Hi Tom, we need a small driverless pallet stacker for the hire fleet. Customers will take one for a few weeks to shuttle pallets between goods-in and low racking when they can't find drivers. They won't cut up their floor or put up reflectors for it, and they will bang it about. It should charge itself when parked at a station and take a plug where there isn't one. Make it 24 V, to suit our chargers. Their staff must be able to move it by hand control, and one person should be able to change worn floor wheels or a dented panel on site.

It has to lift 1,400 kg, centred 600 mm from the heel of the forks, to 1,600 mm in under 20 seconds. The pallets are 1,200 x 1,000, open underneath or on nine feet, and are picked up from the 1,200 side. The feet leave two openings 100 mm high, from 100 to 450 mm either side of the middle. Some crates are 1,200 deep. Lowered, the truck must pass a 1.9 m door, stay within 2 m by 1.05 m, and turn round in a 2.6 m aisle. Keep it under 900 kg for our tail lift. I'd like 1.2 m/s loaded, on level indoor floors with joints and dips up to 8 mm. Reckon on fifteen pallets an hour and two hours between charges. People will be walking about, so it has to meet ISO 3691-4.

We'll make about 300 a year, and I want the build cost under £15,000. We're a steel fabricator: there's no money for moulds or press tools in the tens of thousands, and two fitters put each truck together with hand tools, a bench press and a hoist.

---

**Getting under the pallet**

The load is 1,400 × 9.81 = 13.7 kN at 600 mm, and it settles the layout. A counterweight truck is out. Two metres less 1,200 mm of fork leaves 800 mm of body. With an axle 100 mm behind the heel, load and ballast both have levers of 700 mm at best, so I'd need 1,400 kg of ballast against a limit of 900 kg in all. Legs outside the pallet need over 1,200 mm between them, and I have 1,050. The pallets are open below, so two fixed legs lie under the forks, and the forks fold down over them.

The 100 mm opening is then a stack of heights: 22 of floor clearance, a 50 mm leg, 10 of air and 6 of fork plate, which puts the fork tops at 88. The forks lie from 200 to 380 mm either side of the middle, inside the openings. Each is folded from 6 mm S355. Alone, that section would see 6.87 kN × 600 / 13,200 mm³ = 312 MPa at the heel. A 12 × 45 bar welded along each web raises the modulus to 32,900 mm³ and brings the stress to 125 MPa.

I carry 780 kg for the truck, so 21.4 kN stands on the floor. If the casters go light, everything but the drive wheel's 3.5 kN rests on the legs: 9 kN each. That makes 9 × 888 = 8.0 kNm at the bulkhead, or 148 MPa in a 130 × 50 bar. Each leg ends in a bogie with two 82 mm polyurethane rollers, 4.5 kN apiece. They stand 92 mm apart and rock 6°, enough for a 9 mm step. A rising roller would touch the fork, so the fork has a window there.

**1,600 mm of lift under a 1.9 m door**

A single-stage mast would leave only some 200 mm between the carriage's upper and lower rollers: 13.7 × 743 / 200 / 2 = 25 kN on each. Two stages of 800 mm let me space them 570 apart, at about 9 kN. The channels are rolled 100 × 40 × 14 section. At full lift 13.7 kN × 765 mm, shared by two moduli of 50,500 mm³, gives 104 MPa.

One cylinder pushes the inner mast, and two leaf chains double its travel. With 150 kg of carriage and 82 kg of inner mast, it needs 2 × 1,550 × 9.81 + 800 = 31.2 kN at rest, perhaps 34 with friction. A 55 bore at 180 bar gives 42.8 kN. Even taken as a plain 40 mm rod over its full 1,820 mm, it buckles only at 77 kN. Each chain carries 7.6 kN and breaks at 44.5. A bought 7.2 L/min power pack raises the forks at 101 mm/s.

**One wheel that pulls and steers**

Two fixed driving wheels at the nose would turn the truck about themselves, and the fork tips would sweep over 1,510 mm: more than 3 m of aisle. One wheel steered ±90° turns it about the bogies instead, where the nose sweeps 1,250 mm.

A rigid drive wheel would lose its grip in a dip, so this one slides on two 30 mm rods, 10 up and 15 down. Two springs of 23 N/mm, squeezed by 62, give 2.85 kN, and the unit's own weight brings the wheel to about 3.5. An 8 mm dip takes off 0.37. Rolling at 2% needs 428 N × 0.115 = 49 Nm, and the drive is rated at 108. Turning the tyre on the spot takes about 0.8 × 3.5 kN × 75 / 4 = 53 Nm against 155 from the steering.

The price decides how the bracket that joins slewing bearing, both motors and rods is made: it is sand cast in ductile iron, not milled from 60 mm plate, most of which would end as chips. Pad, bosses and bores are milled in one set-up, which keeps the pinion in mesh.

**Hard use without moulds**

At 300 a year and with little tooling money, nearly everything structural is laser-cut plate, sawn bar and folded sheet, welded in jigs and powder coated. Of the covers, only the nose, deck, screen housing and sensor head need double curves. Those are vacuum-formed ABS, since injection moulds are ruled out. The flanks, which take the knocks, are flat 4 mm steel panels on four screws each. A bumper with a contact edge runs round the nose, under two safety scanners.

The lidar stands on a column at the top and looks over the lowered mast, so the building itself is the map. The battery, 24 V and 100 Ah, sits above the drive wheel. It charges through a socket on one side or contacts on the other.

Battery leads are 50 mm², with a 200 A fuse. Fork cables hang in an energy chain behind the bulkhead. The lift hose stands in an arch of 74 mm inside radius, where 50 is allowed.

**Putting it together**

The fitters start from the coated chassis and add bogies, casters and cylinder. The drive unit is built and its springs set on the bench, then bolted through the bulkhead. Pump, hose and column follow. The carriage slides into the inner mast, both are lowered into the outer one, and the chains are evened out at their anchors. Equipment plates and battery go in next, then side panels and looms, and the nose cover and deck last. Deck, screen and far panel are wired on the bench. To change rollers, raise the forks, jack the leg, slacken the pins' set screws and draw the bogie pins with an M10 puller. Pressing them back in needs a tool that is still to be designed. Only oil would hold the forks up meanwhile, so a steel prop goes in first: 400 mm of 70 × 60 channel, folded from 6 mm plate, which two screws hold to the far side of the mast. With the forks empty and 400 mm up, stand it on the leg between heel and bogie and lower the fork on to it. It then carries the carriage's 1.5 kN. The inner mast still hangs on the oil and needs a prop of its own, not yet drawn; until then, keep hands out of the mast.

**What the brief gets**

- Payload: the sections above hold on paper, at most 148 MPa against a yield of 335; fatigue of the welds still to be worked out, welds and mast to be proved with a test load.
- Lift: met, 1,600 mm in 16 s of the 20 allowed.
- Pallet openings: met, 88 mm high in 100, and 180 to 380 from the middle in 100 to 450, with the gussets at the heel. The 1,220 forks carry the deep crates but stick out 220 behind a 1,000 deep pallet, so the place behind it must be clear, which the buyer has yet to confirm.
- Size: met, 1,745 × 920 in 2,000 × 1,050, and 1,692 high lowered for the 1,900 door.
- Aisle: to be tested. The truck sweeps 2.5 m, which leaves only 50 mm a side for steering error and the scanners' turning field; how small that can be has to be worked out first.
- Mass: to be weighed. The 780 kg I carry is that of another maker's stacker of this class.
- Speed: met with the forks below 200 mm, 1.4 m/s at the motor's rated speed against 1.2.
- Floors: to be tested. The drive follows 8 mm, but casters and legs are rigid, so on a twisted floor one caster can hang free; I still have to work out what that does to stability.
- Fifteen pallets an hour for two hours: to be tested. I reckon on 0.8 kW against 2.4 kWh.
- 24 V and hand control: met, with a 24 V battery and a pendant that drives at up to 0.3 m/s.
- Charging both ways: not shown by plug, missed at a station. The socket stays dead until a charger answers on its pilot, so the buyer must say whether theirs do, and whether they suit lithium iron phosphate. The truck has its contacts, but the station is still to be designed: sprung contacts, a charger that answers the pilot, and a stand that needs no holes in the floor.
- No changes to the building: to be tested with the lidar's map.
- On-site repairs: missed for the rollers until the pressing tool and the inner mast's prop are designed, otherwise to be tested. Both panels carry wired fittings and have edges tucked behind the nose cover, so they take longer than four screws suggest. The drive wheel's five screws face the front hatch when it is steered across, but the wheel is 230 high and the opening there 143. A way out under the nose, with the bumper off or the truck jacked, is still to be worked out and tried.
- ISO 3691-4: missed, and still to be tested. The brake gives 9 × 22 / 0.115 = 1.7 kN, about 0.8 m/s² loaded, and asks a friction of 0.49 from the tyre, or 0.55 in an 8 mm dip. I count on 0.5, so the springs must press harder or the brake must ease. A wide pallet hides what is behind it from the scanners, so travel forks first needs its own proof. It must get safety-rated sensing that looks past the load and stops the truck; where that can sit has still to be worked out.
- Cost: not costed. The cast bracket, cut and folded steel, bought hydraulics and formed covers serve it. Parts, tooling and the fitters' hours must be priced against the £15,000 before release.

The main trade-off is stability. The further out the bogies stand, the steadier the truck and the wider its turn. With their pivots 573 mm from the heel it would turn in 2.3 m, but the load centre would lie 27 mm beyond them, and I estimate that a tall load at full lift would unload the casters at only 0.37 m/s². That's too thin a margin, and the aisle has some room, so the pivots are at 673 mm and the load centre lies 73 mm inside them. Those 100 mm add 17.9 kN × 0.1 = 1.8 kNm to the 1.4 that would hold the casters down, and raise the limit to 0.37 × 3.2 / 1.4 = 0.8 m/s². The price is a turn of 2 × 1,250 = 2.5 m, and a tilt test at full lift has to prove it. With the forks over 200 mm the truck is still held to 0.3 m/s and 0.25 m/s². The full brake, at about 0.8 m/s², would be too hard there, so when it runs forks first the 2 Nm stage falls alone, for 0.18 m/s², and the 7 Nm stage follows at rest or after 2 s. The raised mast also stands in the lidar's rear view, so the map must be tested with the forks up too. And the drive springs can't be reached in the finished truck, so adjusting them means taking the unit out.

You won't yet find the sensing past the load, the charging station, the inner mast's prop or the tool for the bogie pins in the model that follows. The sensing has to be in before a truck goes out to a customer.

design.py (build123d, millimetres) builds the pieces and their assembly, and ends with product, the parts list, where each made piece names the folder of its shop programs. Part 1 of 5:

FILE: design.py
"""Slim driverless pallet stacker, 1,400 kg to 1,600 mm. x runs along the forks from their heel; the nose is the red end."""

import functools
import math
import re
from collections import namedtuple

from build123d import *


# Forks and carriage
PAYLOAD, LOAD_CENTRE = 1400, 600
FORK_L, FORK_W, FORK_Y = 1220, 180, 290  # 760 over the forks: for open-bottomed and nine-foot 1,200 x 1,000 pallets, entered by their 1,200 face; not for EUR or EPAL pallets
FORK_TOP, FORK_LOW, FORK_BACK = 88, 23, -85
FORK_T, FORK_R = 6, 14
TIP_L, TIP_W, TIP_LOW, TIP_EYE = 150, 92, 48, 59
WINDOW_L, WINDOW_W = 168, 74
DOUBLER = (1145, 12, 45)
CARRIAGE_HALF, CARRIAGE_KNEE, CARRIAGE_TOP, CARRIAGE_LEAN = 380, 340, 487, 14
FACE_T, SIDE_T, PLATE = 12, 12, 20
CHEEK_Y, CHEEK_FRONT = FORK_Y - FORK_W / 2, -181
BEAM = (20, 2 * CARRIAGE_HALF, 50)
CARRIER_T, CARRIER_Z = 12, (105, 330)  # the pallet flap's carrier, behind the carriage's face
FLAP_PIVOT, FLAP_X, FLAP_HALF, FLAP_SWING = (13, 0, 290), 24, 90, 11  # x from the carrier's face
FLAP_T, FLAP_W, FLAP_CRANK, FLAP_LOW = 3, 160, 160, 100
FLAP_SPRING_Z, FLAP_POCKET, FLAP_SWITCH, FLAP_SWITCH_D = 225, 5, (2, 65, 195), 18  # the flap stops 3.7 short of the middle of the switch
FLAP_PEG = (10, 6)
FLAP_PIN_SEAT = 7.98  # reamed under size, to grip a pin ISO 2338 8 m6
GUSSET_T, GUSSET_TOP, GUSSET_TOE = 20, 220, 145

# Legs, bogies and casters
LEG_W, LEG_LOW, LEG_TOP, LEG_END = 130, 22, 72, 703
SLOT_X, SLOT_W, SLOT_R = 576, 93, 11
BOGIE_X, BOGIE_Z, ROLLER_SPAN, BOGIE_ROCK = 673, 45, 92, 6  # the load centre lies 73 inside the pivots
ROLLER_D, ROLLER_W, BOGIE_T = 82, 70, 10
BOGIE_BUSH, PULLER_THREAD = (20, 23), (10, 12)
CASTER_X, CASTER_Y, CASTER_H, CASTER_TRAIL, CASTER_D = -328, 235, 140, 30, 100

# Chassis
WALL_BACK, WALL_T, WALL_HALF = -215, 25, 330  # the bulkhead
WALL_FRONT = WALL_BACK - WALL_T
ARCH_HALF, ARCH_TOP = 135, 365
TIE = (50, 2 * FORK_Y - LEG_W, LEG_TOP - LEG_LOW)
SKIRT_FRONT, SKIRT_HALF, SKIRT_LOW, SKIRT_TOP, SKIRT_T, SKIRT_R = -442, 333, 35, 215, 8, 64
SKIRT_GAP, SKIRT_KINK, SKIRT_RAKE = 120, 175, 8
POST_X, FRAME_Z, FRAME_T, SHELF_T = -310, 1082, 15, 25
SIDE_POST = (30, 8, FRAME_Z - SKIRT_TOP)
COVER_LUG, PANEL_LUG = (20, 20, 24), (30, 8, 24)
SHORT_POST, LONG_POST, POST_D, POST_THREAD = 52, 72, 16, 15
CORNER_ENDS, CORNER_Z, CORNER_H, CORNER_T, CORNER_FIX = (238, -304), 152, 76, 2, (249, -336, 52)  # plates behind the scanners: y and x of their ends; y, x and pitch of their screws
BATTERY, BATTERY_Y = (170, 420, 210), 20
TRAY_Z, TRAY_T, TRAY_PLAY = 705, 6, 3  # play on each side of the battery, which soft pads take up
BATTERY_PAD = (120, 60)
BUMPER_FRONT, BUMPER_HALF, BUMPER_REAR, BUMPER_R = -497, 432, -185, 120
BUMPER_LOW, BUMPER_TOP, BUMPER_T, EDGE_DEPTH, EDGE_SEAM = 38, 72, 6, 28, -353
BUMPER_RAIL_T, EDGE_LEAD, EDGE_LEAD_D = 3, (-256, 48), 10  # the flat bar that carries the contact edge, and the way for its lead
SCANNER_X, SCANNER_Y, SCANNER_TURN, SCANNER_TOP = -430, 370, 56, 114
SCANNER_LEAD, SCANNER_HOLE, SCANNER_STANDOFF = 102, 14, 57
HOOD_EAR_Z, HOOD_EAR_H, HOOD_EAR_REACH = 88, 28, 20

# Mast and lift
CHANNEL_D, CHANNEL_W, CHANNEL_T = 100, 40, 14  # 105 MPa at the rated load and full lift
MAST_GAP = 4  # from cheek to inner channel, and from inner to outer channel
INNER_X, INNER_Y, INNER_LOW, INNER_TOP = -143, CHEEK_Y + PLATE + MAST_GAP + CHANNEL_W, 98, 1580
OUTER_X, OUTER_Y, OUTER_TOP = WALL_BACK + CHANNEL_D / 2, INNER_Y + MAST_GAP + CHANNEL_W, 1550
YOKE_LOW, YOKE_T = 1445, 10
STROKE = 800
MAST_ROLLERS, MAST_ROLLER_D = (140, 710), CHANNEL_D - 2 * CHANNEL_T - 0.5  # 9.4 kN a roller and 635 MPa on its track at the rated load
STUB_D, STUB_COLLAR, MAST_SHIM, SIDE_PLAY = 30, 5, 2, 0.25  # 0 to 4 of shims behind each roller set the play to the frames as welded
RAM_X, RAM_FOOT, RAM_TOP, RAM_PORT = -178, 440, 1390, 465
RAM_SEAT = (70, 230, 60)  # welded all round, 30 MPa in the 5 throats
RAM_BORE, RAM_ROD, RAM_D, RAM_GLAND = 55, 40, 65, 71
RAM_SPIGOT, RAM_SOCKET, RAM_COLLAR, BALL_WASHER = 20, 21, (RAM_D + 8, RAM_D + 2), 10  # the cylinder can lean 0.9 degrees at each end
SEAT_TOP = RAM_FOOT - BALL_WASHER
PORT_TURN, PORT_FACE, ELBOW, HOSE_END, HOSE_D = 25, RAM_D / 2 - 2, (24, 22), 50, 13.4  # an elbow's legs run to its port and to its outlet
PIPE_THREAD = (13.16, 1.337, 10)  # G1/4 to ISO 228: diameter, pitch and length
BRIDGE_Z, BRIDGE_HALF = 1125, 110
TOP_BEAM = (70, 2 * (INNER_Y - CHANNEL_T), 30)
CROSSHEAD, CROSSHEAD_Z = (60, 140, 90), 1460
SHEAVE_Z, SHEAVE_R, SHEAVE_RIM, CHAIN_Y, CHAIN_D = 1502, 38, 43, 85, 12  # tread and flanges for leaf chain BL444, ISO 4347
ANCHOR_SHANK, ANCHOR_HEAD, ANCHOR_PIN, ANCHOR_SLOT = 85, 26, 20, (4.4, 13)  # for leaf chain BL444, ISO 4347
ANCHOR_FINGER, ANCHOR_HOLE, CHAIN_PIN_D, CHAIN_PITCH, CHAIN_LINKS = 4, 5.2, 5.08, 12.7, 107
SPLIT_PIN_D, SPLIT_PIN_L, SPLIT_PIN_Z = 4, 25, 6 - ANCHOR_SHANK  # ISO 1234; it keeps an anchor's nut from running off
CHAIN_DROP = (CHAIN_LINKS * CHAIN_PITCH - math.pi * SHEAVE_R) / 2
ANCHOR_LIFT = SHEAVE_Z - CHAIN_DROP - (BRIDGE_Z + CARRIAGE_TOP) / 2 - PLATE - ANCHOR_PIN  # a chain's two anchors take up 49 and let out 12
WIRE_X, WIRE_Y = -168, -178  # the height encoder's wire
DRAG_REACH, DRAG_FIXED, DRAG_MOVING, DRAG_LOW = 20, (126, 1075), (CHEEK_Y + PLATE / 2, 340), 255  # the energy chain
DRAG_X = WALL_BACK + DRAG_REACH
TROUGH_Y, TROUGH_Z, TROUGH_T, TROUGH_LIFT, TROUGH_LIP = (118, 226), (172, 1048), 1.5, 8, (DRAG_X + 9, 136)
CONDUIT_D, CONDUIT_X, CONDUIT_Z, CONDUIT_FIX = 14, -165, (1168, 1457), (1423, 1190)
PROP, PROP_X, PROP_Z = (70, 60, 6), -152, (960, 1360)  # the forks' prop: width, depth and thickness, and where it is stowed

# Drive unit, about the steering axis
STEER_X, WHEEL_D, WHEEL_W, BUMP, DROOP = -290, 230, 75, 10, 15
LAYSHAFT_Y, HELICAL_RATIO, BEVEL_RATIO, GEARHEAD_RATIO = 72, 4, 5.5, 40
SLEW_LOW, SLEW_TOP, RACE_BORE, GEAR_BORE = 290, 320, 110, 170  # both bores are H7 and sit on spigots
COUPLING_Z, COUPLING_D, HUB_L, MOTOR_SHAFT = (292, 342), 40, 17, 19
MODULE, RING_TEETH, PINION_TEETH, BACKLASH = 2, 110, 22, 0.15
PINION_TURN, PINION_LOW, PINION_W, PINION_BORE, KEY_W, KEYWAY = 242, 296, 26, 16, 5, 10.3
BRACKET_LOW, BRACKET_WEB, BRACKET_TOP, BOSS_TOP, BOSS_D, CAST_DRAFT = 326, 346, 351, 386, 56, 2
MOTOR_PILOT, GEARHEAD_PILOT, HOME_SWITCH = 100, 50, (-45, 85)
SHROUD_D, SHROUD_BORE, SHROUD_LOW, SHROUD_FLOOR, SHROUD_GAP = 84, 54, 283, 3, 116  # round the pinion; its distance from the steering axis
ROD_X, ROD_Y, ROD_D = 10, 170, 29.95
BLOCK, BLOCK_Z, BUSH_D = (70, 50, 40), (BRACKET_LOW - DROOP - 40, 506), 36
BLOCK_SHIM = 1  # cut in steps of 0.1 up to 2, and picked to bring the four seats into one plane
ROD_L = BLOCK_Z[1] - BLOCK_Z[0] + BLOCK[2] + BUMP + DROOP
SLEEVE_D, SLEEVE_L, SPRING_NUT, NUT_LIFT = 40, 30, (58, 11), 4  # the nuts are set from 0 to 10 above the bosses, on the bench
SPRING_SEAT = BOSS_TOP + NUT_LIFT + SPRING_NUT[1]
PUMP_X, PUMP_Y, PUMP_PORT, PUMP_STUDS = -305, -261, (-201, -211), (596, 630)
PORT_WINDOW = (48, (445, 503))  # in the bulkhead, for the pump's elbow and a spanner on the hose's nut

# Covers
NOSE_X, SHOULDER_X, COVER_REAR, COVER_HALF = -445, -402, -203, 345
BOW, COVER_R, DRAFT = 2100, 55, 3
CHEST_Z, CHEST_R, CREASE_R, CHEST_SLOPE = 940, 70, 20, 50
FIELD_LOW, FIELD_HALF, FIELD_FLARE, FIELD_R, FIELD_D, FIELD_RAMP = 385, 160, 4, 45, 4, 65  # the sunk field in the nose
RIM_Z, RIM_SLOPE, DECK_Z = 1102, 13.5, 1172
COVER_EDGE = [(-335, SKIRT_TOP), (-302, 1015, 8), (COVER_REAR, 1033)]
FLANK_SCREW = (-287, 1110)
COVER_T, DECK_T, DECK_RIM_T, SHELL_T, CASE_T, DISPLAY_SEAT_T = 3.15, 3.3, 3.25, 3.3, 3.1, 2.6  # walls as formed
TRIM = 0.1  # allowance for a formed shell's trimmed edge and uneven wall
DECK_NOTCH = (-321, 113)
NOTCH_X = WALL_BACK - MAST_GAP
MAST_NOTCHES = [(MAST_GAP + CHANNEL_W - OUTER_Y, -OUTER_Y - MAST_GAP), (DRAG_MOVING[0] - 20, OUTER_Y + MAST_GAP)]  # the far one lets the energy chain by too
PANEL_T, HOOD_T, ARM_T, STRIP_T = 4, 4, 4, 3  # side panels, scanner hoods, camera bracket, lamp yokes and camera guard
HOOK_Y = 235
POD_X, POD_Z, POD_CHAMFER, POD_T = (-294, -167), (88, 668), 34, 2
STOP_X, STOP_Y = -255, 262
CHARGE_SOCKET, CONTACTS = (-267, 734), (-265, 540)
DOCK_BLOCK, DOCK_SLOT, DOCK_POLES = (60, 200, 20), (36, 8), (-54, 54, 0)  # plus, minus and pilot
MASTER_SWITCH, MASTER_HOLE = (-258, 842), (22.4, 20.4)  # its hole's diameter, and across the flats
PANEL_TOP_SCREW = (WALL_FRONT - PANEL_LUG[0] / 2, 1008)
RATING_PLATE, HATCH_PLATE = (68, 80, 2), (76, 22, 1)

# Column, screen and head
COLUMN_X, COLUMN_HALF, COLUMN_LOW, COLUMN_LEAN, COLUMN_T, COLUMN_BACK_T = -315, 110, 1085, 5, 4, 8
STRIP_X, STRIP_W, STRIP_Z, STRIP_FIX, COLUMN_STRIP_T = -264, 24, (1212, 1498), (1225, 1279, 1469, 1486), 2  # the cover strips on the column's sides
CASE_W, CASE_H, CASE_D, CASE_R, CASE_BACK_T = 330, 300, 46, 16, 3
DISPLAY_V, DISPLAY_CUT = 166, (254, 190)
DISPLAY_FIELD, DISPLAY_SEAT = (284, 220), CASE_D - 2  # the sunk field round the display, and its floor
BUTTON_V, BUTTON_PITCH = 28, 52
KEY_HOLE = (19.2, 17.2)  # diameter, and across the flats that keep the key switch from turning
HEAD_Z, HEAD_T, HEAD_X, HEAD_HALF, HEAD_R = 1570, 4, (-416, -226), 172, 80
HEAD_ROOM = 52
HEAD_ROOF, CREST_Z, CREST_X = HEAD_Z + HEAD_ROOM + SHELL_T, 1665, (-376, -354)
WING_X, WING_HALF, WING_TOP = (-388, -282), 290, 1616
LAMP_TAB, YOKE_REACH, LAMP_TILT = (-252, 283, 1592), 38, 40
LIDAR_X, LIDAR_PLATE_T = -292, 5
LIDAR_POST_D, NECK_D, NECK_HOLE, SHELL_WASHER = 20, 14, 15, 2
GUARD_X, GUARD_HALF, GUARD_Z = -398, 118, 1537

# Equipment plates
POWER_X, CONTROL_X = WALL_FRONT - LONG_POST - 6, WALL_FRONT - 6  # their front faces
CONTROL_Z, CONTROL_HOLES = 1011, (610, 120)
BAR_X, BAR_T, BAR_W = POWER_X - 50, 6, 20
BAR_POST = (110, 654)  # the insulator under the minus bar's far end
BOARD, BOARD_HOLES, BOARD_LIFT = (160, 110, 1.6), (150, 100), 8
HEADERS = {  # the vehicle board's Micro-Fit headers: place, and nets from pin 1 on
    "J1": (-58, -40, "+24V SAFE24 CANH GND +24V CANL"),
    "J2": (56, -40, "LIFT24 LIFT24 VIN VIN GND PUMP LOWER HEIGHT MAST -"),
    "J3": (54, 40, "VIN VIN VIN - GND GND GND TIP1 TIP2 PALLET - - - -"),
    "J4": (-55, 40, "VIN VIN VIN VIN VIN VIN LINE LINE LINE STATUS STATUS SOUND"),
    "J5": (0, -16, "VIN VIN VIN VIN VIN - CANH CANH KEY1 KEY2 KEY3 KEY4 GND - CANL CANL"),
}
LACING_X, LACING_HALF, RAIL_X, RAIL_Y, RAIL_Z, RAIL_D, RAIL_R = -376, 293, -374, 325, (260, 900), 6, 15  # what the looms are tied to

# ISO metric pitches (coarse, but for M40), clearance holes (ISO 273) and heads (diameter, height, key)
PITCH = {3: 0.5, 4: 0.7, 5: 0.8, 6: 1, 8: 1.25, 10: 1.5, 16: 2, 40: 1.5}
CLEAR = {3: 3.4, 4: 4.5, 5: 5.5, 6: 6.6, 8: 9, 10: 11, 16: 17.5}
CAP, BUTTON, FLUSH, GRUB = "ISO4762", "ISO7380", "ISO10642", "ISO4026"
HEADS = {
    CAP: {3: (5.5, 3, 2.5), 4: (7, 4, 3), 5: (8.5, 5, 4), 6: (10, 6, 5), 8: (13, 8, 6), 10: (16, 10, 8)},
    BUTTON: {3: (5.7, 1.65, 2), 4: (7.6, 2.2, 2.5), 5: (9.5, 2.75, 3), 6: (10.5, 3.3, 4), 8: (14, 4.4, 5), 10: (17.5, 5.5, 6)},
    FLUSH: {4: (8.96, 2.48, 2.5)},
    GRUB: {5: (5, 5, 2.5), 8: (8, 8, 4)},
}

X, Y, Z = Vector(1, 0, 0), Vector(0, 1, 0), Vector(0, 0, 1)
SIDES = (-1, 1)
ADD, CUT, KEEP = Mode.ADD, Mode.SUBTRACT, Mode.INTERSECT


def sin(degrees):
    return math.sin(math.radians(degrees))


def cos(degrees):
    return math.cos(math.radians(degrees))


def tan(degrees):
    return math.tan(math.radians(degrees))


def seat(at, out, across=None):
    """A place whose z points along out."""
    return Location(Plane(at, x_dir=across, z_dir=out))


def facing(x, y, z):
    """A place on an upright plate, looking toward the nose, with its y up."""
    return seat((x, y, z), -X, -Y)


def ring(diameter, count, first=0):
    return [(diameter / 2 * cos(first + k * 360 / count), diameter / 2 * sin(first + k * 360 / count)) for k in range(count)]


def grid(width, height):
    return [(a * width / 2, b * height / 2) for a in SIDES for b in SIDES]


def about(size, middle=0):
    return middle - size / 2, middle + size / 2


def rim_z(x):
    """Height of the seam between cover and deck."""
    return RIM_Z + (x - SHOULDER_X) * tan(RIM_SLOPE)


def column_x(z):
    return COLUMN_X + (z - DECK_Z) * tan(COLUMN_LEAN)


def heel_x(z, depth=0):
    """The leaning part of the carriage's face, or a plane depth behind it."""
    return -(z - CARRIAGE_KNEE) * tan(CARRIAGE_LEAN) - depth / cos(CARRIAGE_LEAN)


def on_bow(front, y, z):
    turn = math.degrees(math.asin(y / BOW))
    return seat((front + BOW * (1 - cos(turn)), y, z), (-cos(turn), sin(turn), 0), Z)


def on_flank(side, x, z):
    return seat((x, side * (COVER_HALF + (x - COVER_REAR) * tan(DRAFT)), z), (-sin(DRAFT), side * cos(DRAFT), 0), Z)


def on_rake(side, y, z, out=0):
    """A place on the skirt's raked face, or out from it."""
    return seat((SKIRT_FRONT + (y - SKIRT_KINK) * tan(SKIRT_RAKE), side * y, z), (-cos(SKIRT_RAKE), side * sin(SKIRT_RAKE), 0), Z) * Pos(0, 0, out)


def on_case(side, v, w=18):
    """A place on the screen housing's side wall."""
    return seat((side * (CASE_W / 2 - (w - CASE_BACK_T) * tan(DRAFT)), v, w), (side * cos(DRAFT), 0, sin(DRAFT)), Y)


# Places of sub-assemblies and units
HERE = Location((0, 0, 0))
DRIVE = Location((STEER_X, 0, 0))
AXLE = DRIVE * seat((0, 0, WHEEL_D / 2), Y, X)
PINION_AT = ring(MODULE * (RING_TEETH + PINION_TEETH), 1, PINION_TURN)[0]
STEERING = DRIVE * Pos(*PINION_AT, 0)
PINION = STEERING * Pos(0, 0, PINION_LOW) * Rot(0, 0, PINION_TURN)
SHROUD = STEERING * Rot(0, 0, PINION_TURN)
RODS = [DRIVE * Pos(ROD_X, s * ROD_Y, 0) for s in SIDES]
ROD_LOW = BLOCK_Z[0] - BUMP
HUBS = [DRIVE * Pos(0, 0, z) * Rot(0, turn, 0) for z, turn in zip(COUPLING_Z, (0, 180))]
BLOCKS = [place * Pos(0, 0, z) for z in BLOCK_Z for place in RODS]
CASTERS = [Pos(CASTER_X, s * CASTER_Y, 0) for s in SIDES]
LOAD_ROLLERS = [seat((BOGIE_X + e * ROLLER_SPAN / 2, s * FORK_Y, ROLLER_D / 2), Y, X) for s in SIDES for e in SIDES]
BOGIE_PLATES = [Pos(BOGIE_X, s * FORK_Y + e * (ROLLER_W / 2 + 1 + BOGIE_T / 2), 0) for s in SIDES for e in SIDES]
STUBS = [seat((OUTER_X, s * INNER_Y, z), s * Y) for s in SIDES for z in MAST_ROLLERS]
STUBS += [seat((INNER_X, s * (CHEEK_Y + PLATE), z), s * Y) for s in SIDES for z in MAST_ROLLERS]
OUTER, INNER = ([seat((x, s * y, z), Z, -s * X) for s in SIDES] for x, y, z in ((OUTER_X, OUTER_Y, LEG_TOP), (INNER_X, INNER_Y, INNER_LOW)))
SHEAVES = [seat((RAM_X, s * CHAIN_Y, SHEAVE_Z), s * Y) for s in SIDES]
ANCHORS = [Pos(RAM_X + e * SHEAVE_R, s * CHAIN_Y, z + PLATE + ANCHOR_LIFT) for e, z in ((-1, BRIDGE_Z), (1, CARRIAGE_TOP)) for s in SIDES]
CARRIAGE_BEAM, FLAP = Pos(FORK_BACK + BEAM[0] / 2, 0, FORK_TOP), Pos(FORK_BACK + BEAM[0] + CARRIER_T, 0, 0)
SCANNERS = [Pos(SCANNER_X, s * SCANNER_Y, BUMPER_TOP) * Rot(0, 0, 180 - s * SCANNER_TURN) for s in SIDES]
SCREEN = seat((column_x(DECK_Z + 2), 0, DECK_Z + 2), (-cos(COLUMN_LEAN), 0, sin(COLUMN_LEAN)), -Y)
BUTTONS = [Pos(k * BUTTON_PITCH, BUTTON_V, CASE_D) for k in range(-2, 3)]
RESETS, PORTS, AERIALS = ([on_case(s, v) for s in SIDES] for v in (30, 58, 84))
YOKES = [seat((-362, 0, HEAD_Z - HEAD_T), -Z, -X), *(seat((LAMP_TAB[0], s * LAMP_TAB[1], LAMP_TAB[2]), s * Y, -Z) for s in SIDES)]
LAMPS = [place * Pos(0, 0, YOKE_REACH) * Rot(0, LAMP_TILT, 0) for place in YOKES]
BEACONS = [Pos(-330, s * 258, WING_TOP) for s in SIDES]
SOUNDER = seat((HEAD_X[0] + 42 * tan(DRAFT), 75, HEAD_Z + 42), (-cos(DRAFT), 0, sin(DRAFT)))
STOPS = [Pos(STOP_X, s * STOP_Y, DECK_Z) for s in SIDES]
LIDAR = Pos(LIDAR_X, 0, HEAD_ROOF + TRIM + LIDAR_PLATE_T)
HEAD_CAMERA = Pos(GUARD_X, 0, GUARD_Z + STRIP_T)
MAST_CAMERA = seat((-110, -OUTER_Y - ARM_T, 1572), -Y, X)
CONVERTER = seat((-246, -WALL_HALF - PANEL_T, 450), -Y, X)
INLET = seat((CHARGE_SOCKET[0], -WALL_HALF - PANEL_T, CHARGE_SOCKET[1]), -Y, X)
MASTER = seat((MASTER_SWITCH[0], -WALL_HALF - PANEL_T, MASTER_SWITCH[1]), -Y, X)
DOCK = seat((CONTACTS[0], WALL_HALF + PANEL_T, CONTACTS[1]), Y, -X)
HEIGHT_ENCODER = seat((WALL_BACK, WIRE_Y + 10, 135), X, Y)
PUMP = Pos(PUMP_X, PUMP_Y, RAM_PORT)
RAM = Pos(RAM_X, 0, RAM_FOOT)
RAM_INLET = seat((RAM_X, 0, RAM_PORT), (-sin(PORT_TURN), -cos(PORT_TURN), 0), Z) * Pos(0, 0, PORT_FACE)
OUTLETS = [Pos(corner + Z * ELBOW[1]) for corner in (Vector(*PUMP_PORT, RAM_PORT), (RAM_INLET * Pos(0, 0, ELBOW[0])).position)]
HOSE_ENDS = [place * Pos(0, 0, -PIPE_THREAD[2]) for place in OUTLETS]
PACK = Pos(WALL_FRONT - BATTERY[0] / 2 - 4, BATTERY_Y, TRAY_Z)
BATTERY_PADS = [PACK * seat((15, s * (BATTERY[1] / 2 + TRAY_PLAY), 45), -s * Y, X) for s in SIDES]
TRACTION, CONTACTOR, MAIN_FUSE = facing(POWER_X, 160, 487), facing(POWER_X, 265, 530), facing(POWER_X, 285, 645)
KEY_RELAY, SERVO, BUFFER = facing(POWER_X, 262, 410), facing(WALL_FRONT, -132, 628), facing(WALL_FRONT, 192, 1122)
INSULATOR = facing(POWER_X, *BAR_POST)
SAFETY, DISTRIBUTOR, COMPUTER, SWITCH = (facing(CONTROL_X, y, CONTROL_Z) for y in (254, 162, 25, -98))
VEHICLE_BOARD = facing(CONTROL_X - BOARD_LIFT, -212, CONTROL_Z)
DRAG_ENDS = [seat((WALL_BACK, *DRAG_FIXED), X, Z), seat((DRAG_X + DRAG_REACH, *DRAG_MOVING), -X, Z)]
PENDANT = seat((-272, WALL_HALF + PANEL_T, 850), Y, -X)
TERMINALS = {"B-": (130, 545), "B+": (195, 545), "out": (245, 545), "in": (285, 545), "fused": (285, 615)}  # y, z
POD_POSTS = [(-213, 129), (-213, 200), (-278, 255), (-230, 620)]
PLATE_POSTS = [(112, 400), (112, 683), (300, 420), (305, 683)]
HEAD_POSTS = [(LIDAR_X + u, v) for u, v in grid(80, 130)]

# Screws: standard, thread, length, thickness clamped under the head, and seats. All but those of the covers and the prop go in with medium threadlocker.
Screws = namedtuple("Screws", "kind d length grip seats")
SCREWS = {
    "Bogie screw": Screws(GRUB, 5, 12, 0, [p * Pos(e * ROLLER_SPAN / 2, 0, ROLLER_D / 2 + 22) for p in BOGIE_PLATES for e in SIDES]),
    "Pivot screw": Screws(GRUB, 5, 12, 0, [Pos(BOGIE_X, s * FORK_Y + e * (LEG_W + SLOT_W) / 4, BOGIE_Z + 24.52) for s in SIDES for e in SIDES]),
    "Caster screw": Screws(CAP, 10, 25, 8, [p * seat((u, v, CASTER_H - 8), -Z) for p in CASTERS for u, v in grid(80, 80)]),
    "Wheel screw": Screws(CAP, 10, 25, 12, [AXLE * seat((u, v, 8), -Z) for u, v in ring(80, 5, 90)]),
    "Gear ring screw": Screws(CAP, 8, 35, 22, [DRIVE * Pos(u, v, SLEW_LOW + 22) for u, v in ring(192, 6, 30)]),  # flush, so that the home switch passes them by
    "Slewing screw": Screws(CAP, 8, 30, 16, [DRIVE * Pos(u, v, BRACKET_LOW + 16) for u, v in ring(140, 8, 22.5)]),
    "Motor screw": Screws(CAP, 8, 25, 12, [DRIVE * Pos(u, v, BRACKET_TOP + 12) for u, v in ring(165, 4, 45)]),
    "Gearhead screw": Screws(CAP, 5, 20, 10, [STEERING * Pos(u, v, BRACKET_TOP + 10) for u, v in ring(76, 4)]),
    "Pinion screw": Screws(CAP, 5, 16, 5, [PINION * seat((0, 0, -3), -Z)]),
    "Shroud screw": Screws(CAP, 5, 45, BRACKET_LOW - SHROUD_LOW - 5, [STEERING * seat((*ring(70, 1, PINION_TURN + s * 45)[0], SHROUD_LOW + 5), -Z) for s in SIDES]),
    "Rod screw": Screws(BUTTON, 10, 20, 6, [p * seat((0, 0, z), s * Z) for s, z in zip(SIDES, (ROD_LOW - 6, ROD_LOW + ROD_L + 6)) for p in RODS]),
    "Block screw": Screws(BUTTON, 10, 40, WALL_T + BLOCK_SHIM, [seat((WALL_BACK, s * ROD_Y + e * 15, z + BLOCK[2] / 2), X) for z in BLOCK_Z for s in SIDES for e in SIDES]),
    "Cylinder screw": Screws(CAP, 10, 25, 6, [seat((RAM_X, 0, SEAT_TOP - RAM_SEAT[2] - 6.5), -Z)]),  # its washer stays 0.5 clear of the seat
    "Rod end screw": Screws(GRUB, 8, 20, 0, [seat((RAM_X + 28, 0, CROSSHEAD_Z + 10), X)]),  # its tip lies loose in the rod's groove
    "Hub screw": Screws(GRUB, 5, 8, 0, [p * seat((COUPLING_D / 2, 0, HUB_L / 2), X) for p in HUBS]),  # each bears on its key
    "Axle screw": Screws(CAP, 10, 20, 6.2, [p * Pos(0, 0, 21) for p in SHEAVES]),
    "Beam screw": Screws(CAP, 8, 25, CHANNEL_T, [seat((INNER_X + e * 20, s * INNER_Y, INNER_TOP - 15), s * Y) for s in SIDES for e in SIDES]),
    "Carrier screw": Screws(CAP, 8, 30, BEAM[0], [seat((FORK_BACK, s * 55, 124), -X) for s in SIDES]),
    "Pump screw": Screws(CAP, 10, 140, 125, [seat((WALL_FRONT - 125, y, RAM_PORT), -X) for y in (-252, -300)]),
    "Encoder screw": Screws(CAP, 5, 12, 4, [HEIGHT_ENCODER * Pos(12, s * 43, 4) for s in SIDES]),
    "Strap screw": Screws(CAP, 6, 12, 3, [seat((WALL_FRONT - 3, BATTERY_Y + s * 11, TRAY_Z + BATTERY[2] + 16), -X) for s in SIDES]),
    "Tray screw": Screws(BUTTON, 6, 10, 3, [seat((WALL_FRONT - BATTERY[0] - 7, BATTERY_Y, TRAY_Z - 25), -X)]),
    "Power plate screw": Screws(CAP, 6, 16, 6, [facing(POWER_X, y, z) for y, z in PLATE_POSTS]),
    "Control plate screw": Screws(CAP, 6, 16, 6, [facing(CONTROL_X, y, CONTROL_Z + v) for y, v in grid(*CONTROL_HOLES) if v > 0]),
    "Lacing screw": Screws(CAP, 6, 20, 8, [facing(CONTROL_X - 2, y, CONTROL_Z + v) for y, v in grid(*CONTROL_HOLES) if v < 0]),
    "Chain end screw": Screws(BUTTON, 4, 12, 4, [p * Pos(s * 18, 0, 4) for p in DRAG_ENDS for s in SIDES]),
    "Trough screw": Screws(BUTTON, 4, 16, TROUGH_LIFT + TROUGH_T, [seat((WALL_BACK + TROUGH_LIFT + TROUGH_T, y, z - s * 10), X) for s, z in zip(SIDES, TROUGH_Z) for y in (156, 180)]),  # beyond the loop's travel
    "Insulator screw": Screws(CAP, 6, 16, BAR_T, [facing(BAR_X - BAR_T, *BAR_POST)]),
    "Buffer screw": Screws(CAP, 4, 10, 4, [BUFFER * Pos(s * 42, 0, 4) for s in SIDES]),
    "Controller screw": Screws(CAP, 5, 12, 6, [TRACTION * Pos(u, v, 6) for u, v in grid(106, 143)]),
    "Switchgear screw": Screws(CAP, 4, 10, 4, [CONTACTOR * Pos(s * 25, -42, 4) for s in SIDES] + [MAIN_FUSE * Pos(s * 22, 0, 4) for s in SIDES] + [KEY_RELAY * Pos(0, 22, 4)]),
    "Servo screw": Screws(CAP, 4, 10, 4, [SERVO * Pos(s * 56, 0, 4) for s in SIDES]),
    "Module screw": Screws(CAP, 4, 8, 3, [p * Pos(0, s * 58, 3) for p in (SAFETY, DISTRIBUTOR, SWITCH) for s in SIDES] + [COMPUTER * Pos(u, v, 3) for u, v in grid(176, 80)]),
    "Board screw": Screws(CAP, 3, 14, BOARD[2] + BOARD_LIFT, [VEHICLE_BOARD * Pos(u, v, BOARD[2]) for u, v in [*grid(*BOARD_HOLES), (0, 0)]]),
    "Column screw": Screws(BUTTON, 8, 35, WALL_T, [seat((WALL_BACK, s * 45, 1104), X) for s in SIDES]),
    "Yoke screw": Screws(BUTTON, 8, 20, YOKE_T, [seat((WALL_FRONT + YOKE_T, u, 1497 + v), X) for u, v in grid(100, 60)]),
    "Strip screw": Screws(BUTTON, 4, 6, COLUMN_STRIP_T, [seat((STRIP_X, s * (COLUMN_HALF + COLUMN_STRIP_T), z), s * Y) for s in SIDES for z in STRIP_FIX]),
    "Back plate screw": Screws(BUTTON, 4, 8, CASE_BACK_T, [SCREEN * Pos(u, 165 + v, CASE_BACK_T) for u, v in grid(180, 210)]),
    "Display screw": Screws(BUTTON, 4, 10, CASE_BACK_T, [SCREEN * seat((u, DISPLAY_V + v, 0), -Z) for u, v in grid(238, 120)]),
    "Head screw": Screws(BUTTON, 6, 16, LIDAR_PLATE_T, [Pos(x, y, LIDAR.position.Z) for x, y in HEAD_POSTS]),
    "Lidar screw": Screws(FLUSH, 4, 12, LIDAR_PLATE_T, [LIDAR * seat((u, v, -LIDAR_PLATE_T), -Z) for u, v in ring(80, 3, 60)]),
    "Guard screw": Screws(BUTTON, 4, 8, STRIP_T, [seat((GUARD_X + 4, s * (GUARD_HALF + 14), HEAD_Z - HEAD_T - STRIP_T), -Z) for s in SIDES]),
    "Head camera screw": Screws(BUTTON, 4, 8, STRIP_T, [HEAD_CAMERA * seat((0, s * 45, -STRIP_T), -Z) for s in SIDES]),
    "Lamp yoke screw": Screws(BUTTON, 4, 8, STRIP_T, [p * Pos(0, 0, STRIP_T) for p in YOKES]),
    "Lamp screw": Screws(BUTTON, 4, 8, STRIP_T, [p * seat((0, s * (22 + STRIP_T), 0), s * Y) for p in LAMPS for s in SIDES]),
    "Mast camera screw": Screws(BUTTON, 4, 10, ARM_T, [MAST_CAMERA * seat((0, v, -ARM_T), -Z) for v in (-8, 24)]),
    "Mast screw": Screws(BUTTON, 5, 12, ARM_T, [seat((-133, -OUTER_Y - ARM_T, z), -Y) for z in (1468, 1505)]),
    "Conduit screw": Screws(BUTTON, 5, 10, 2, [seat((x, -OUTER_Y - 2, z), -Y) for z in CONDUIT_FIX for x in (-146, -133)]),
    "Prop screw": Screws(BUTTON, 8, 16, PROP[2], [seat((-140, OUTER_Y + PROP[2], z), Y) for z in (1000, 1320)]),  # beside the track of the mast rollers' thrust pads
    "Bumper screw": Screws(BUTTON, 8, 16, BUMPER_T, [Pos(x, s * y, BUMPER_TOP) for s in SIDES for x, y in ((-466, 196), (-345, 402), (-252, 402))]),
    "Hood screw": Screws(BUTTON, 5, 10, HOOD_T, [p * Pos(0, s * 43, HOOD_T) for p in SCANNERS for s in SIDES]),
    "Scanner screw": Screws(BUTTON, 4, 10, HOOD_T, [p * seat((u, s * (30 + HOOD_T), HOOD_EAR_Z), s * Y) for p in SCANNERS for s in SIDES for u in (-12, 12)]),
    "Hatch screw": Screws(BUTTON, 8, 12, 4, [seat((SKIRT_FRONT - 4, u, 131 + v), -X) for u, v in grid(272, 76)]),
    "Corner screw": Screws(BUTTON, 5, 10, CORNER_T, [p for s in SIDES for z in about(CORNER_FIX[2], CORNER_Z) for p in (
        on_rake(s, CORNER_FIX[0], z, CORNER_T), seat((CORNER_FIX[1], s * (SKIRT_HALF + CORNER_T), z), s * Y))]),
    "Panel screw": Screws(BUTTON, 6, 12, PANEL_T, [seat((x, s * (WALL_HALF + PANEL_T), z), s * Y) for s in SIDES for x, z in ((POST_X, 347), (POST_X, 610), (-225, 300), PANEL_TOP_SCREW)]),
    "Pod screw": Screws(BUTTON, 6, 12, POD_T, [seat((x, -WALL_HALF - PANEL_T - SHORT_POST - POD_T, z), -Y) for x, z in POD_POSTS]),
    "Converter screw": Screws(CAP, 4, 8, 3, [CONVERTER * Pos(-20, s * 102, 3) for s in SIDES]),
    "Inlet screw": Screws(BUTTON, 4, 8, 3, [INLET * Pos(0, s * 24, 3) for s in SIDES]),
    "Dock screw": Screws(CAP, 4, 12, 8, [DOCK * Pos(0, s * (DOCK_BLOCK[1] / 2 - 12), 8) for s in SIDES]),
    "Cover screw": Screws(BUTTON, 5, 12, COVER_T, [on_bow(SHOULDER_X, s * 225, FRAME_Z + FRAME_T / 2) for s in SIDES] + [on_flank(s, *FLANK_SCREW) for s in SIDES]),
    "Deck screw": Screws(BUTTON, 5, 12, DECK_T + TRIM, [Pos(-225, s * 175, DECK_Z + TRIM) for s in SIDES]),
}

# Cable ways and tie mounts
LIMIT_SWITCH, CREEP_SWITCH = (-250, 872), (250, 180)  # the inner mast leaves them at full lift, and with the forks 200 up
SWITCH_GAP = 2  # from their faces to the inner channel
MAST_SWITCHES = [seat((INNER_X - CHANNEL_D / 2 - SWITCH_GAP, y, z), X, Y) for y, z in (LIMIT_SWITCH, CREEP_SWITCH)]
HEAD_GROMMETS = [(-308, 0), (-322, 100), (-312, -218), (-312, 218)]
WALL_HOLES = [(-190, 222), (DRAG_FIXED[0], 1135), (-OUTER_Y - 9, 1130)]
POD_HOLE, GROMMET_D, MOUNT_H = (-258, 177), 16, 6
FORK_TUBE_Y, FORK_TUBE_Z, FORK_TUBE_X, FORK_TUBE_D = FORK_Y - 74, FORK_LOW + DOUBLER[2] + 6, (-60, 950), 12
COLUMN_IN = WALL_FRONT - COLUMN_BACK_T
MOUNTS = {  # the piece that it sticks to, and its place, with x along the bundle
    **{name: ("Column back", seat((COLUMN_IN, y, z), -X, Z)) for name, y, z in (
        ("panel tie", -15, 1170), ("lamp tie 1", -70, 1190), ("lamp tie 2", -50, 1360), ("data tie 1", 40, 1170), ("data tie 2", 20, 1360))},
    **{f"fork tie {n}": ("Column back", seat((COLUMN_IN, y, 1118), -X, Y)) for n, y in ((1, -80), (2, 70))},
    **{f"head tie {n}": ("Head plate", seat((x, y, HEAD_Z), Z, way)) for n, x, y, way in ((1, -352, -130, Y), (2, -352, 130, Y), (3, -304, -32, X))},
    **{f"cheek tie {n}": ("Carriage cheek 2", seat((x, CHEEK_Y, z), -Y, way)) for n, x, z, way in ((1, -135, 395, X), (2, -100, 270, Z))},
    **{f"beam tie {n}": ("Carriage beam", seat((FORK_BACK, y, 104), -X, way)) for n, y, way in ((1, -165, Y), (2, -20, Y), (3, 120, Y), (4, 182, Z))},
    **{f"tip tie {n}": (f"Fork {n}", seat((1045, s * (FORK_Y - 40), FORK_TOP - FORK_T), -Z, X)) for n, s in enumerate(SIDES, 1)},
    "drive tie": ("Power plate", seat((POWER_X, 128, 600), -X, Y)),
    "encoder tie": ("Caster shelf 1", seat((-322, -194, CASTER_H + SHELF_T), Z, X)),
    "skirt tie": ("Near skirt", seat((EDGE_LEAD[0], SKIRT_T - SKIRT_HALF, 118), Y, Z)),
    **{name: ("Battery tray", seat((x, y, TRAY_Z - TRAY_T), -Z, Y)) for name, x, y in (("tray tie", -382, -40), ("sensor tie", -335, -168), ("minus tie", -381, 205))},
    **{name: ("Column back", seat((COLUMN_IN, y, 1235), -X, Z)) for name, y in (("screen", -30), ("hand", 2))},
    "screen tie": ("Display", SCREEN * seat((12, 92, 26), -Z, Y)),
    "deck": ("Bulkhead", seat((WALL_FRONT, -205, 1112), -X, Z)),
    **{f"deck tie {n}": ("Deck", seat((-328, s * 150, DECK_Z - DECK_T), -Z, Y)) for n, s in enumerate(SIDES, 1)},
    "pilot": ("Side post 2", seat((POST_X, WALL_HALF - SIDE_POST[1], 755), -Y, -Z)),
}
GROMMETS = {  # wall thickness and places
    "Head grommet": (HEAD_T, [seat((x, y, HEAD_Z - HEAD_T), -Z) for x, y in HEAD_GROMMETS]),
    "Bulkhead grommet": (WALL_T, [seat((WALL_FRONT, y, z), -X) for y, z in WALL_HOLES]),
    "Skirt grommet": (SKIRT_T, [seat((POD_HOLE[0], -SKIRT_HALF, POD_HOLE[1]), -Y)]),
    "Corner grommet": (SKIRT_T + CORNER_T + 1, [p * seat((-SCANNER_STANDOFF, 0, SCANNER_LEAD), X) for p in SCANNERS]),  # 1 for the wall's curve
}


# Features that the pieces share. Each adds to, or cuts from, the part being built.


def outline(corners):
    """A closed sketch through corners (u, v), or (u, v, radius) where they are rounded."""
    with BuildSketch() as sketch:
        with BuildLine():
            Polyline([c[:2] for c in corners], close=True)
        make_face()
        for u, v, *radius in corners:
            if radius and radius[0]:
                fillet(sketch.vertices().sort_by_distance((u, v, 0))[0], radius[0])
    face = sketch.face()
    return face if face.normal_at().Z > 0 else -face


def box_corners(u, v, radius=0):
    return [(u[0], v[0], radius), (u[1], v[0], radius), (u[1], v[1], radius), (u[0], v[1], radius)]


def both_sides(half, axis=1):
    """The corners of one half, followed by their mirror images in the coordinate numbered axis."""
    return half + [tuple(-n if k == axis else n for k, n in enumerate(c)) for c in reversed(half)]


def prism(axis, shape, span, mode=ADD, at=HERE):
    """Extrudes a sketch or corners along "X" (drawn in y, z), "Y" (x, z) or "Z" (x, y) over span."""
    plane, way = {"X": (Plane.YZ, X), "Y": (Plane.XZ, Y), "Z": (Plane.XY, Z)}[axis]
    face = outline(shape) if isinstance(shape, list) else shape
    solid = extrude(Pos(way * min(span)) * (plane * face), abs(span[1] - span[0]), dir=way, mode=Mode.PRIVATE)
    add(solid.moved(at), mode=mode)


def block(x, y, z, radius=0, mode=ADD, at=HERE):
    prism("Z", box_corners(x, y, radius), z, mode, at)


def rounds(axis, centres, diameter, span, mode=ADD, at=HERE):
    for u, v in centres:
        prism(axis, Pos(u, v) * Face(Wire.make_circle(diameter / 2)), span, mode, at)


def turned(profile, places=(HERE,), mode=ADD):
    """Revolves corners (radius, z) about the z of each place."""
    solid = revolve(Plane.XZ * outline(profile), Axis.Z, mode=Mode.PRIVATE)
    add([solid.moved(place) for place in places], mode=mode)


def steps(*rows):
    """The profile of a stepped shaft from rows (diameter, from, to)."""
    return [(0, rows[0][1]), *((d / 2, z) for d, *span in rows for z in span), (0, rows[-1][2])]


def pin(diameter, length, lead=1):
    r = diameter / 2
    return [(0, 0), (r - lead, 0), (r, lead), (r, length - lead), (r - lead, length), (0, length)]


def sleeve(bore, diameter, low, high):
    return box_corners((bore / 2, diameter / 2), (low, high))


def bent(path, thickness, radius):
    """The section of a bent sheet, which lies to the left of path. A corner may name its own inside radius."""
    points = [Vector(*p[:2]) for p in path]
    ways = [(b - a).normalized() for a, b in zip(points, points[1:])]
    near, far = [], []
    for corner, p, before, after in zip(path, points, [ways[0], *ways], [*ways, ways[-1]]):
        turn, inside = before.cross(after).Z, corner[2] if len(corner) > 2 else radius
        q = p + Z.cross(before + after) * (thickness / (1 + before.dot(after)))
        radii = (0, 0) if abs(turn) < 1e-9 else (inside + thickness, inside) if turn > 0 else (inside, inside + thickness)
        near.append((p.X, p.Y, radii[0]))
        far.append((q.X, q.Y, radii[1]))
    return near + far[::-1]


def inside_corners(solid):
    """The edges along which two faces meet in a sharp hollow."""
    found, rims = [], [(face, face.edges()) for face in solid.faces()]
    for edge in solid.edges():
        normals = [face.normal_at(edge @ 0.5) for face, edges in rims if edge in edges]
        if normals[0].dot(normals[-1]) < 0.98 and solid.is_inside(edge @ 0.5 + (normals[0] - normals[-1]).normalized() * 0.2):
            found.append(edge)
    return found


def seats_of(name, place=HERE, which=slice(None)):
    return [place.inverse() * s for s in SCREWS[name].seats[which]]


def cleared(name, place=HERE, which=slice(None), counterbore=0):
    """Clearance holes for a set of screws, in a piece that stands at place."""
    kind, d, _, grip, _ = SCREWS[name]
    r, head = CLEAR[d] / 2, HEADS[kind][d][0]
    if kind == FLUSH:
        profile = [(0, 0), (head / 2, 0), (r, r - head / 2), (r, -grip), (0, -grip)]
    else:
        profile = steps((2 * r, -grip - 1, 0), (head + 1, 0, counterbore)) if counterbore else steps((2 * r, -grip - 1, 1))
    turned(profile, seats_of(name, place, which), CUT)


def blind_thread(d, start, end):
    """A tapped hole from z = -start to -end, with the drilled hole and its point beyond."""
    core, floor = (math.ceil((d - PITCH[d]) * 10) / 10) / 2, end + 2 * PITCH[d]
    return [(0, -start), (d / 2, -start), (d / 2, -end), (core, -end), (core, -floor), (0, -floor - core / tan(59))]


def tapped(name, place=HERE, which=slice(None), through=0):
    """Tapped holes for a set of screws: blind, or through a wall of that thickness."""
    _, d, length, grip, _ = SCREWS[name]
    profile = steps((d, -grip - through, -grip)) if through else blind_thread(d, grip - 1, length + 2 * PITCH[d])
    turned(profile, seats_of(name, place, which), CUT)


def keyed_hole(size, place):
    """A hole with two flats, for a switch that must not turn."""
    diameter, flats = size
    add((Cylinder(diameter / 2, 12, mode=Mode.PRIVATE) & Box(flats, diameter + 1, 12, mode=Mode.PRIVATE)).moved(place), mode=CUT)

def gear(teeth):
    """An involute spur gear's outline, 20 degree pressure angle, with a tooth on +x."""
    pitch = MODULE * teeth / 2
    base, tip, root = pitch * cos(20), pitch + MODULE, pitch - 1.25 * MODULE

    def point(r, middle, side):
        roll = math.acos(min(base / r, 1))
        half = (math.pi * MODULE / 2 - BACKLASH) / (2 * pitch) + tan(20) - math.radians(20) - math.tan(roll) + roll
        return r * math.cos(middle + side * half), r * math.sin(middle + side * half)

    start, step = max(base, root), 2 * math.pi / teeth
    edges = []
    for middle in (k * step for k in range(teeth)):
        for side in SIDES:
            edges.append(Edge.make_three_point_arc(*(point(r, middle, side) for r in (start, pitch, tip))))
            if root < base:
                edges.append(Edge.make_line(point(root, middle, side), point(base, middle, side)))
        edges.append(Edge.make_line(point(tip, middle, -1), point(tip, middle, 1)))
        edges.append(Edge.make_line(point(root, middle, 1), point(root, middle + step, -1)))
    return Face(Wire(edges))


def bar(size):
    """A length of flat or square bar, standing on its origin."""
    with BuildPart() as part:
        Box(*size, align=(Align.CENTER, Align.CENTER, Align.MIN))
    return part.part


def revolved(profile):
    with BuildPart() as part:
        turned(profile)
    return part.part


# Chassis: one weldment of plate and bar, MAG welded in a jig and powder coated


def make_leg():
    with BuildPart() as leg:
        block((WALL_FRONT, LEG_END), about(LEG_W), (LEG_LOW, LEG_TOP))
        block((SLOT_X, LEG_END + 30), about(SLOT_W), (LEG_LOW, LEG_TOP), SLOT_R, CUT)
        rounds("Y", [(BOGIE_X, BOGIE_Z)], 25, about(LEG_W), CUT)
        rounds("Z", [(BOGIE_X, s * (LEG_W + SLOT_W) / 4) for s in SIDES], SCREWS["Pivot screw"].d, (BOGIE_Z, LEG_TOP), CUT)
    return leg.part


def make_leg_tie():
    return bar(TIE)


def make_bulkhead():
    top, notch, span = DECK_Z - DECK_T, BRIDGE_Z + PLATE - ANCHOR_SHANK, (WALL_FRONT, WALL_BACK)
    half = [(60, 670, 20), (60, 500), (75, 480), (75, ARCH_TOP), (ARCH_HALF, ARCH_TOP, 20), (ARCH_HALF, LEG_TOP), (WALL_HALF, LEG_TOP), (WALL_HALF, top - 14), (WALL_HALF - 35, top)]
    half += [(BRIDGE_HALF, top), (BRIDGE_HALF, notch, 8), (CHAIN_Y - 25, notch, 8), (CHAIN_Y - 25, BRIDGE_Z)]
    with BuildPart() as wall:
        prism("X", both_sides(half, 0), span)
        prism("X", box_corners(about(PORT_WINDOW[0], PUMP_PORT[1]), PORT_WINDOW[1], 10), span, CUT)
        rounds("X", WALL_HOLES, GROMMET_D, span, CUT)
        rounds("X", [LIMIT_SWITCH, CREEP_SWITCH], 12, span, CUT)
        for name in ("Block screw", "Column screw"):
            cleared(name)
        for name in ("Pump screw", "Strap screw", "Control plate screw", "Lacing screw"):
            tapped(name, through=WALL_T)
        tapped("Panel screw", which=slice(2, None, 4))
        for name in ("Deck screw", "Encoder screw", "Servo screw", "Buffer screw", "Trough screw"):
            tapped(name)
        tapped("Chain end screw", which=slice(2))
    return wall.part


def make_cylinder_seat():
    with BuildPart() as foot:
        block((WALL_BACK - RAM_X, WALL_BACK - RAM_X + RAM_SEAT[0]), about(RAM_SEAT[1]), (-RAM_SEAT[2], 0))
        rounds("Z", [(0, 0)], RAM_SOCKET, (-RAM_SEAT[2], 0), CUT)
    return foot.part


def make_anchor_bridge():
    """Its fork keeps the cylinder upright, loosely and in rubber, while the sheave head is off."""
    span = (BRIDGE_Z, BRIDGE_Z + PLATE)
    with BuildPart() as bridge:
        prism("Z", both_sides([(WALL_FRONT, BRIDGE_HALF), (-188, BRIDGE_HALF, 10), (-188, 58, 10), (RAM_X + 20, 54, 15)]), span)
        rounds("Z", [(RAM_X, 0)], RAM_COLLAR[0], span, CUT)
        rounds("Z", [(RAM_X - SHEAVE_R, s * CHAIN_Y) for s in SIDES], CLEAR[16], span, CUT)
    return bridge.part


def make_far_skirt():
    kink, corner = skirt_line()
    with BuildPart() as skirt:
        prism("Z", bent([(WALL_FRONT, SKIRT_HALF), (*corner[:2], SKIRT_R), kink, (SKIRT_FRONT, SKIRT_GAP)], SKIRT_T, 10), (SKIRT_LOW, SKIRT_TOP))
        tapped("Hatch screw", which=slice(2, 4), through=SKIRT_T)
        tapped("Corner screw", which=slice(4, 8), through=SKIRT_T)
        rounds("X", [(0, SCANNER_LEAD)], GROMMET_D, (-80, -50), CUT, SCANNERS[1])  # cable ways
        rounds("Y", [EDGE_LEAD], EDGE_LEAD_D, (SKIRT_HALF - SKIRT_T, SKIRT_HALF), CUT)
    return skirt.part


def make_near_skirt():
    with BuildPart() as skirt:
        add(mirror(make_far_skirt(), Plane.XZ, mode=Mode.PRIVATE))
        rounds("Y", [POD_HOLE], GROMMET_D, (-SKIRT_HALF, SKIRT_T - SKIRT_HALF), CUT)
    return skirt.part


def make_corner_plate():
    """It wraps the skirt's corner behind a scanner, and fits either way up."""
    front, lead = on_rake(1, CORNER_ENDS[0], 0, CORNER_T).position, BUMPER_TOP + SCANNER_LEAD - CORNER_Z
    with BuildPart() as plate:
        prism("Z", bent([(CORNER_ENDS[1], SKIRT_HALF + CORNER_T), skirt_line(CORNER_T)[1][:2], (front.X, front.Y)], CORNER_T, SKIRT_R + SKIRT_T), about(CORNER_H))
        rounds("X", [(0, s * lead - BUMPER_TOP) for s in SIDES], GROMMET_D, (-80, -50), CUT, SCANNERS[1])  # cable way
        cleared("Corner screw", Pos(0, 0, CORNER_Z), slice(4, 8))
    return plate.part


def make_caster_shelf():
    kink, corner = skirt_line(-SKIRT_T)
    with BuildPart() as shelf:
        prism("Z", [kink, corner, (WALL_FRONT - 30, corner[1]), (WALL_FRONT - 30, 280, 8), (WALL_FRONT, 280), (WALL_FRONT, kink[1])], about(SHELF_T))
        tapped("Caster screw", Pos(0, 0, CASTER_H + SHELF_T / 2), slice(4, 8), SHELF_T)
    return shelf.part


def make_bumper_ledge():
    kink, corner = skirt_line()
    with BuildPart() as ledge:
        prism("Z", [kink, corner, (WALL_FRONT - 2, SKIRT_HALF), (WALL_FRONT - 2, BUMPER_HALF - 12), (BUMPER_FRONT + 12, BUMPER_HALF - 12, BUMPER_R - 12), (BUMPER_FRONT + 12, kink[1])], about(10))
        tapped("Bumper screw", Pos(0, 0, BUMPER_TOP - BUMPER_T - 5), slice(3, 6), 10)
        rounds("Z", [(s.position.X, s.position.Y) for s in SCREWS["Hood screw"].seats[2:]], 10, about(10), CUT)
    return ledge.part


def make_side_post():
    with BuildPart() as upright:
        add(bar(SIDE_POST))
        tapped("Panel screw", Pos(POST_X, WALL_HALF - SIDE_POST[1] / 2, SKIRT_TOP), slice(4, 6), SIDE_POST[1])
    return upright.part


RAIL_REACH = POST_X - SIDE_POST[0] / 2 - RAIL_X


def make_loom_rail():
    high = RAIL_Z[1] - RAIL_Z[0]
    with BuildPart() as rail:
        with BuildLine(Plane.XZ) as path:
            FilletPolyline((RAIL_REACH, 0), (0, 0), (0, high), (RAIL_REACH, high), radius=RAIL_R)
        with BuildSketch(Plane.YZ.offset(RAIL_REACH)):
            Circle(RAIL_D / 2)
        sweep(path=path.line)
    return rail.part


def make_top_frame():
    span = (FRAME_Z, FRAME_Z + FRAME_T)
    with BuildPart() as frame:
        prism("Z", cover_plan(SHOULDER_X + COVER_T, COVER_T, WALL_FRONT), span)
        block((-450, WALL_FRONT), about(2 * WALL_HALF), span, mode=KEEP)
        prism("Z", both_sides([(-200, 300), (-352, 300, 25), (-374, 90, 200)]), span, CUT)
        tapped("Cover screw", which=slice(2))
    return frame.part


def cover_lug_place(side):
    screw = SCREWS["Cover screw"].seats[2 + (side > 0)]
    middle = (screw * Pos(0, 0, -COVER_T - COVER_LUG[1] / 2)).position
    return Pos(middle.X, middle.Y, FRAME_Z + FRAME_T) * Rot(0, 0, side * (90 + DRAFT))


def make_cover_lug():
    with BuildPart() as lug:
        add(bar(COVER_LUG))
        tapped("Cover screw", cover_lug_place(1), slice(3, 4), COVER_LUG[0])
    return lug.part


def panel_lug_place(side):
    x, z = PANEL_TOP_SCREW
    return Pos(x, side * (WALL_HALF - PANEL_LUG[1] / 2), z - PANEL_LUG[2] / 2)


def make_panel_lug():
    with BuildPart() as lug:
        add(bar(PANEL_LUG))
        tapped("Panel screw", panel_lug_place(1), slice(7, 8), PANEL_LUG[1])
    return lug.part


def post(length):
    with BuildPart() as part:
        turned(pin(POST_D, length, 0.5))
        turned(blind_thread(6, 0, POST_THREAD), [Pos(0, 0, length)], CUT)
    return part.part


def make_short_post():
    return post(SHORT_POST)


def make_long_post():
    return post(LONG_POST)


def make_battery_tray():
    front, (y0, y1), low = WALL_FRONT - BATTERY[0] - 4, about(BATTERY[1] + 2 * TRAY_PLAY, BATTERY_Y), TRAY_Z - TRAY_T
    with BuildPart() as tray:
        prism("X", bent([(y0 - TRAY_T, low + 90), (y0 - TRAY_T, low), (y1 + TRAY_T, low), (y1 + TRAY_T, low + 90)], TRAY_T, TRAY_T), (front + 16, WALL_FRONT))
        prism("Y", bent([(front + 20, TRAY_Z), (front, TRAY_Z), (front, TRAY_Z - 35)], TRAY_T, TRAY_T), about(50, BATTERY_Y))
        tapped("Tray screw", through=TRAY_T)
    return tray.part


def make_battery_strap():
    front, top = WALL_FRONT - BATTERY[0] - 4, TRAY_Z + BATTERY[2]
    with BuildPart() as strap:
        prism("Y", bent([(front, TRAY_Z - 35), (front, top), (WALL_FRONT, top), (WALL_FRONT, top + 24)], 3, 3), about(44, BATTERY_Y))
        cleared("Strap screw")
        cleared("Tray screw")
    return strap.part


# Mast


def channel(length):
    """A rolled mast channel with its back on the z axis, open toward +y."""
    block(about(CHANNEL_D), (0, CHANNEL_W), (0, length))
    block(about(CHANNEL_D - 2 * CHANNEL_T), (CHANNEL_T, CHANNEL_W), (0, length), mode=CUT)
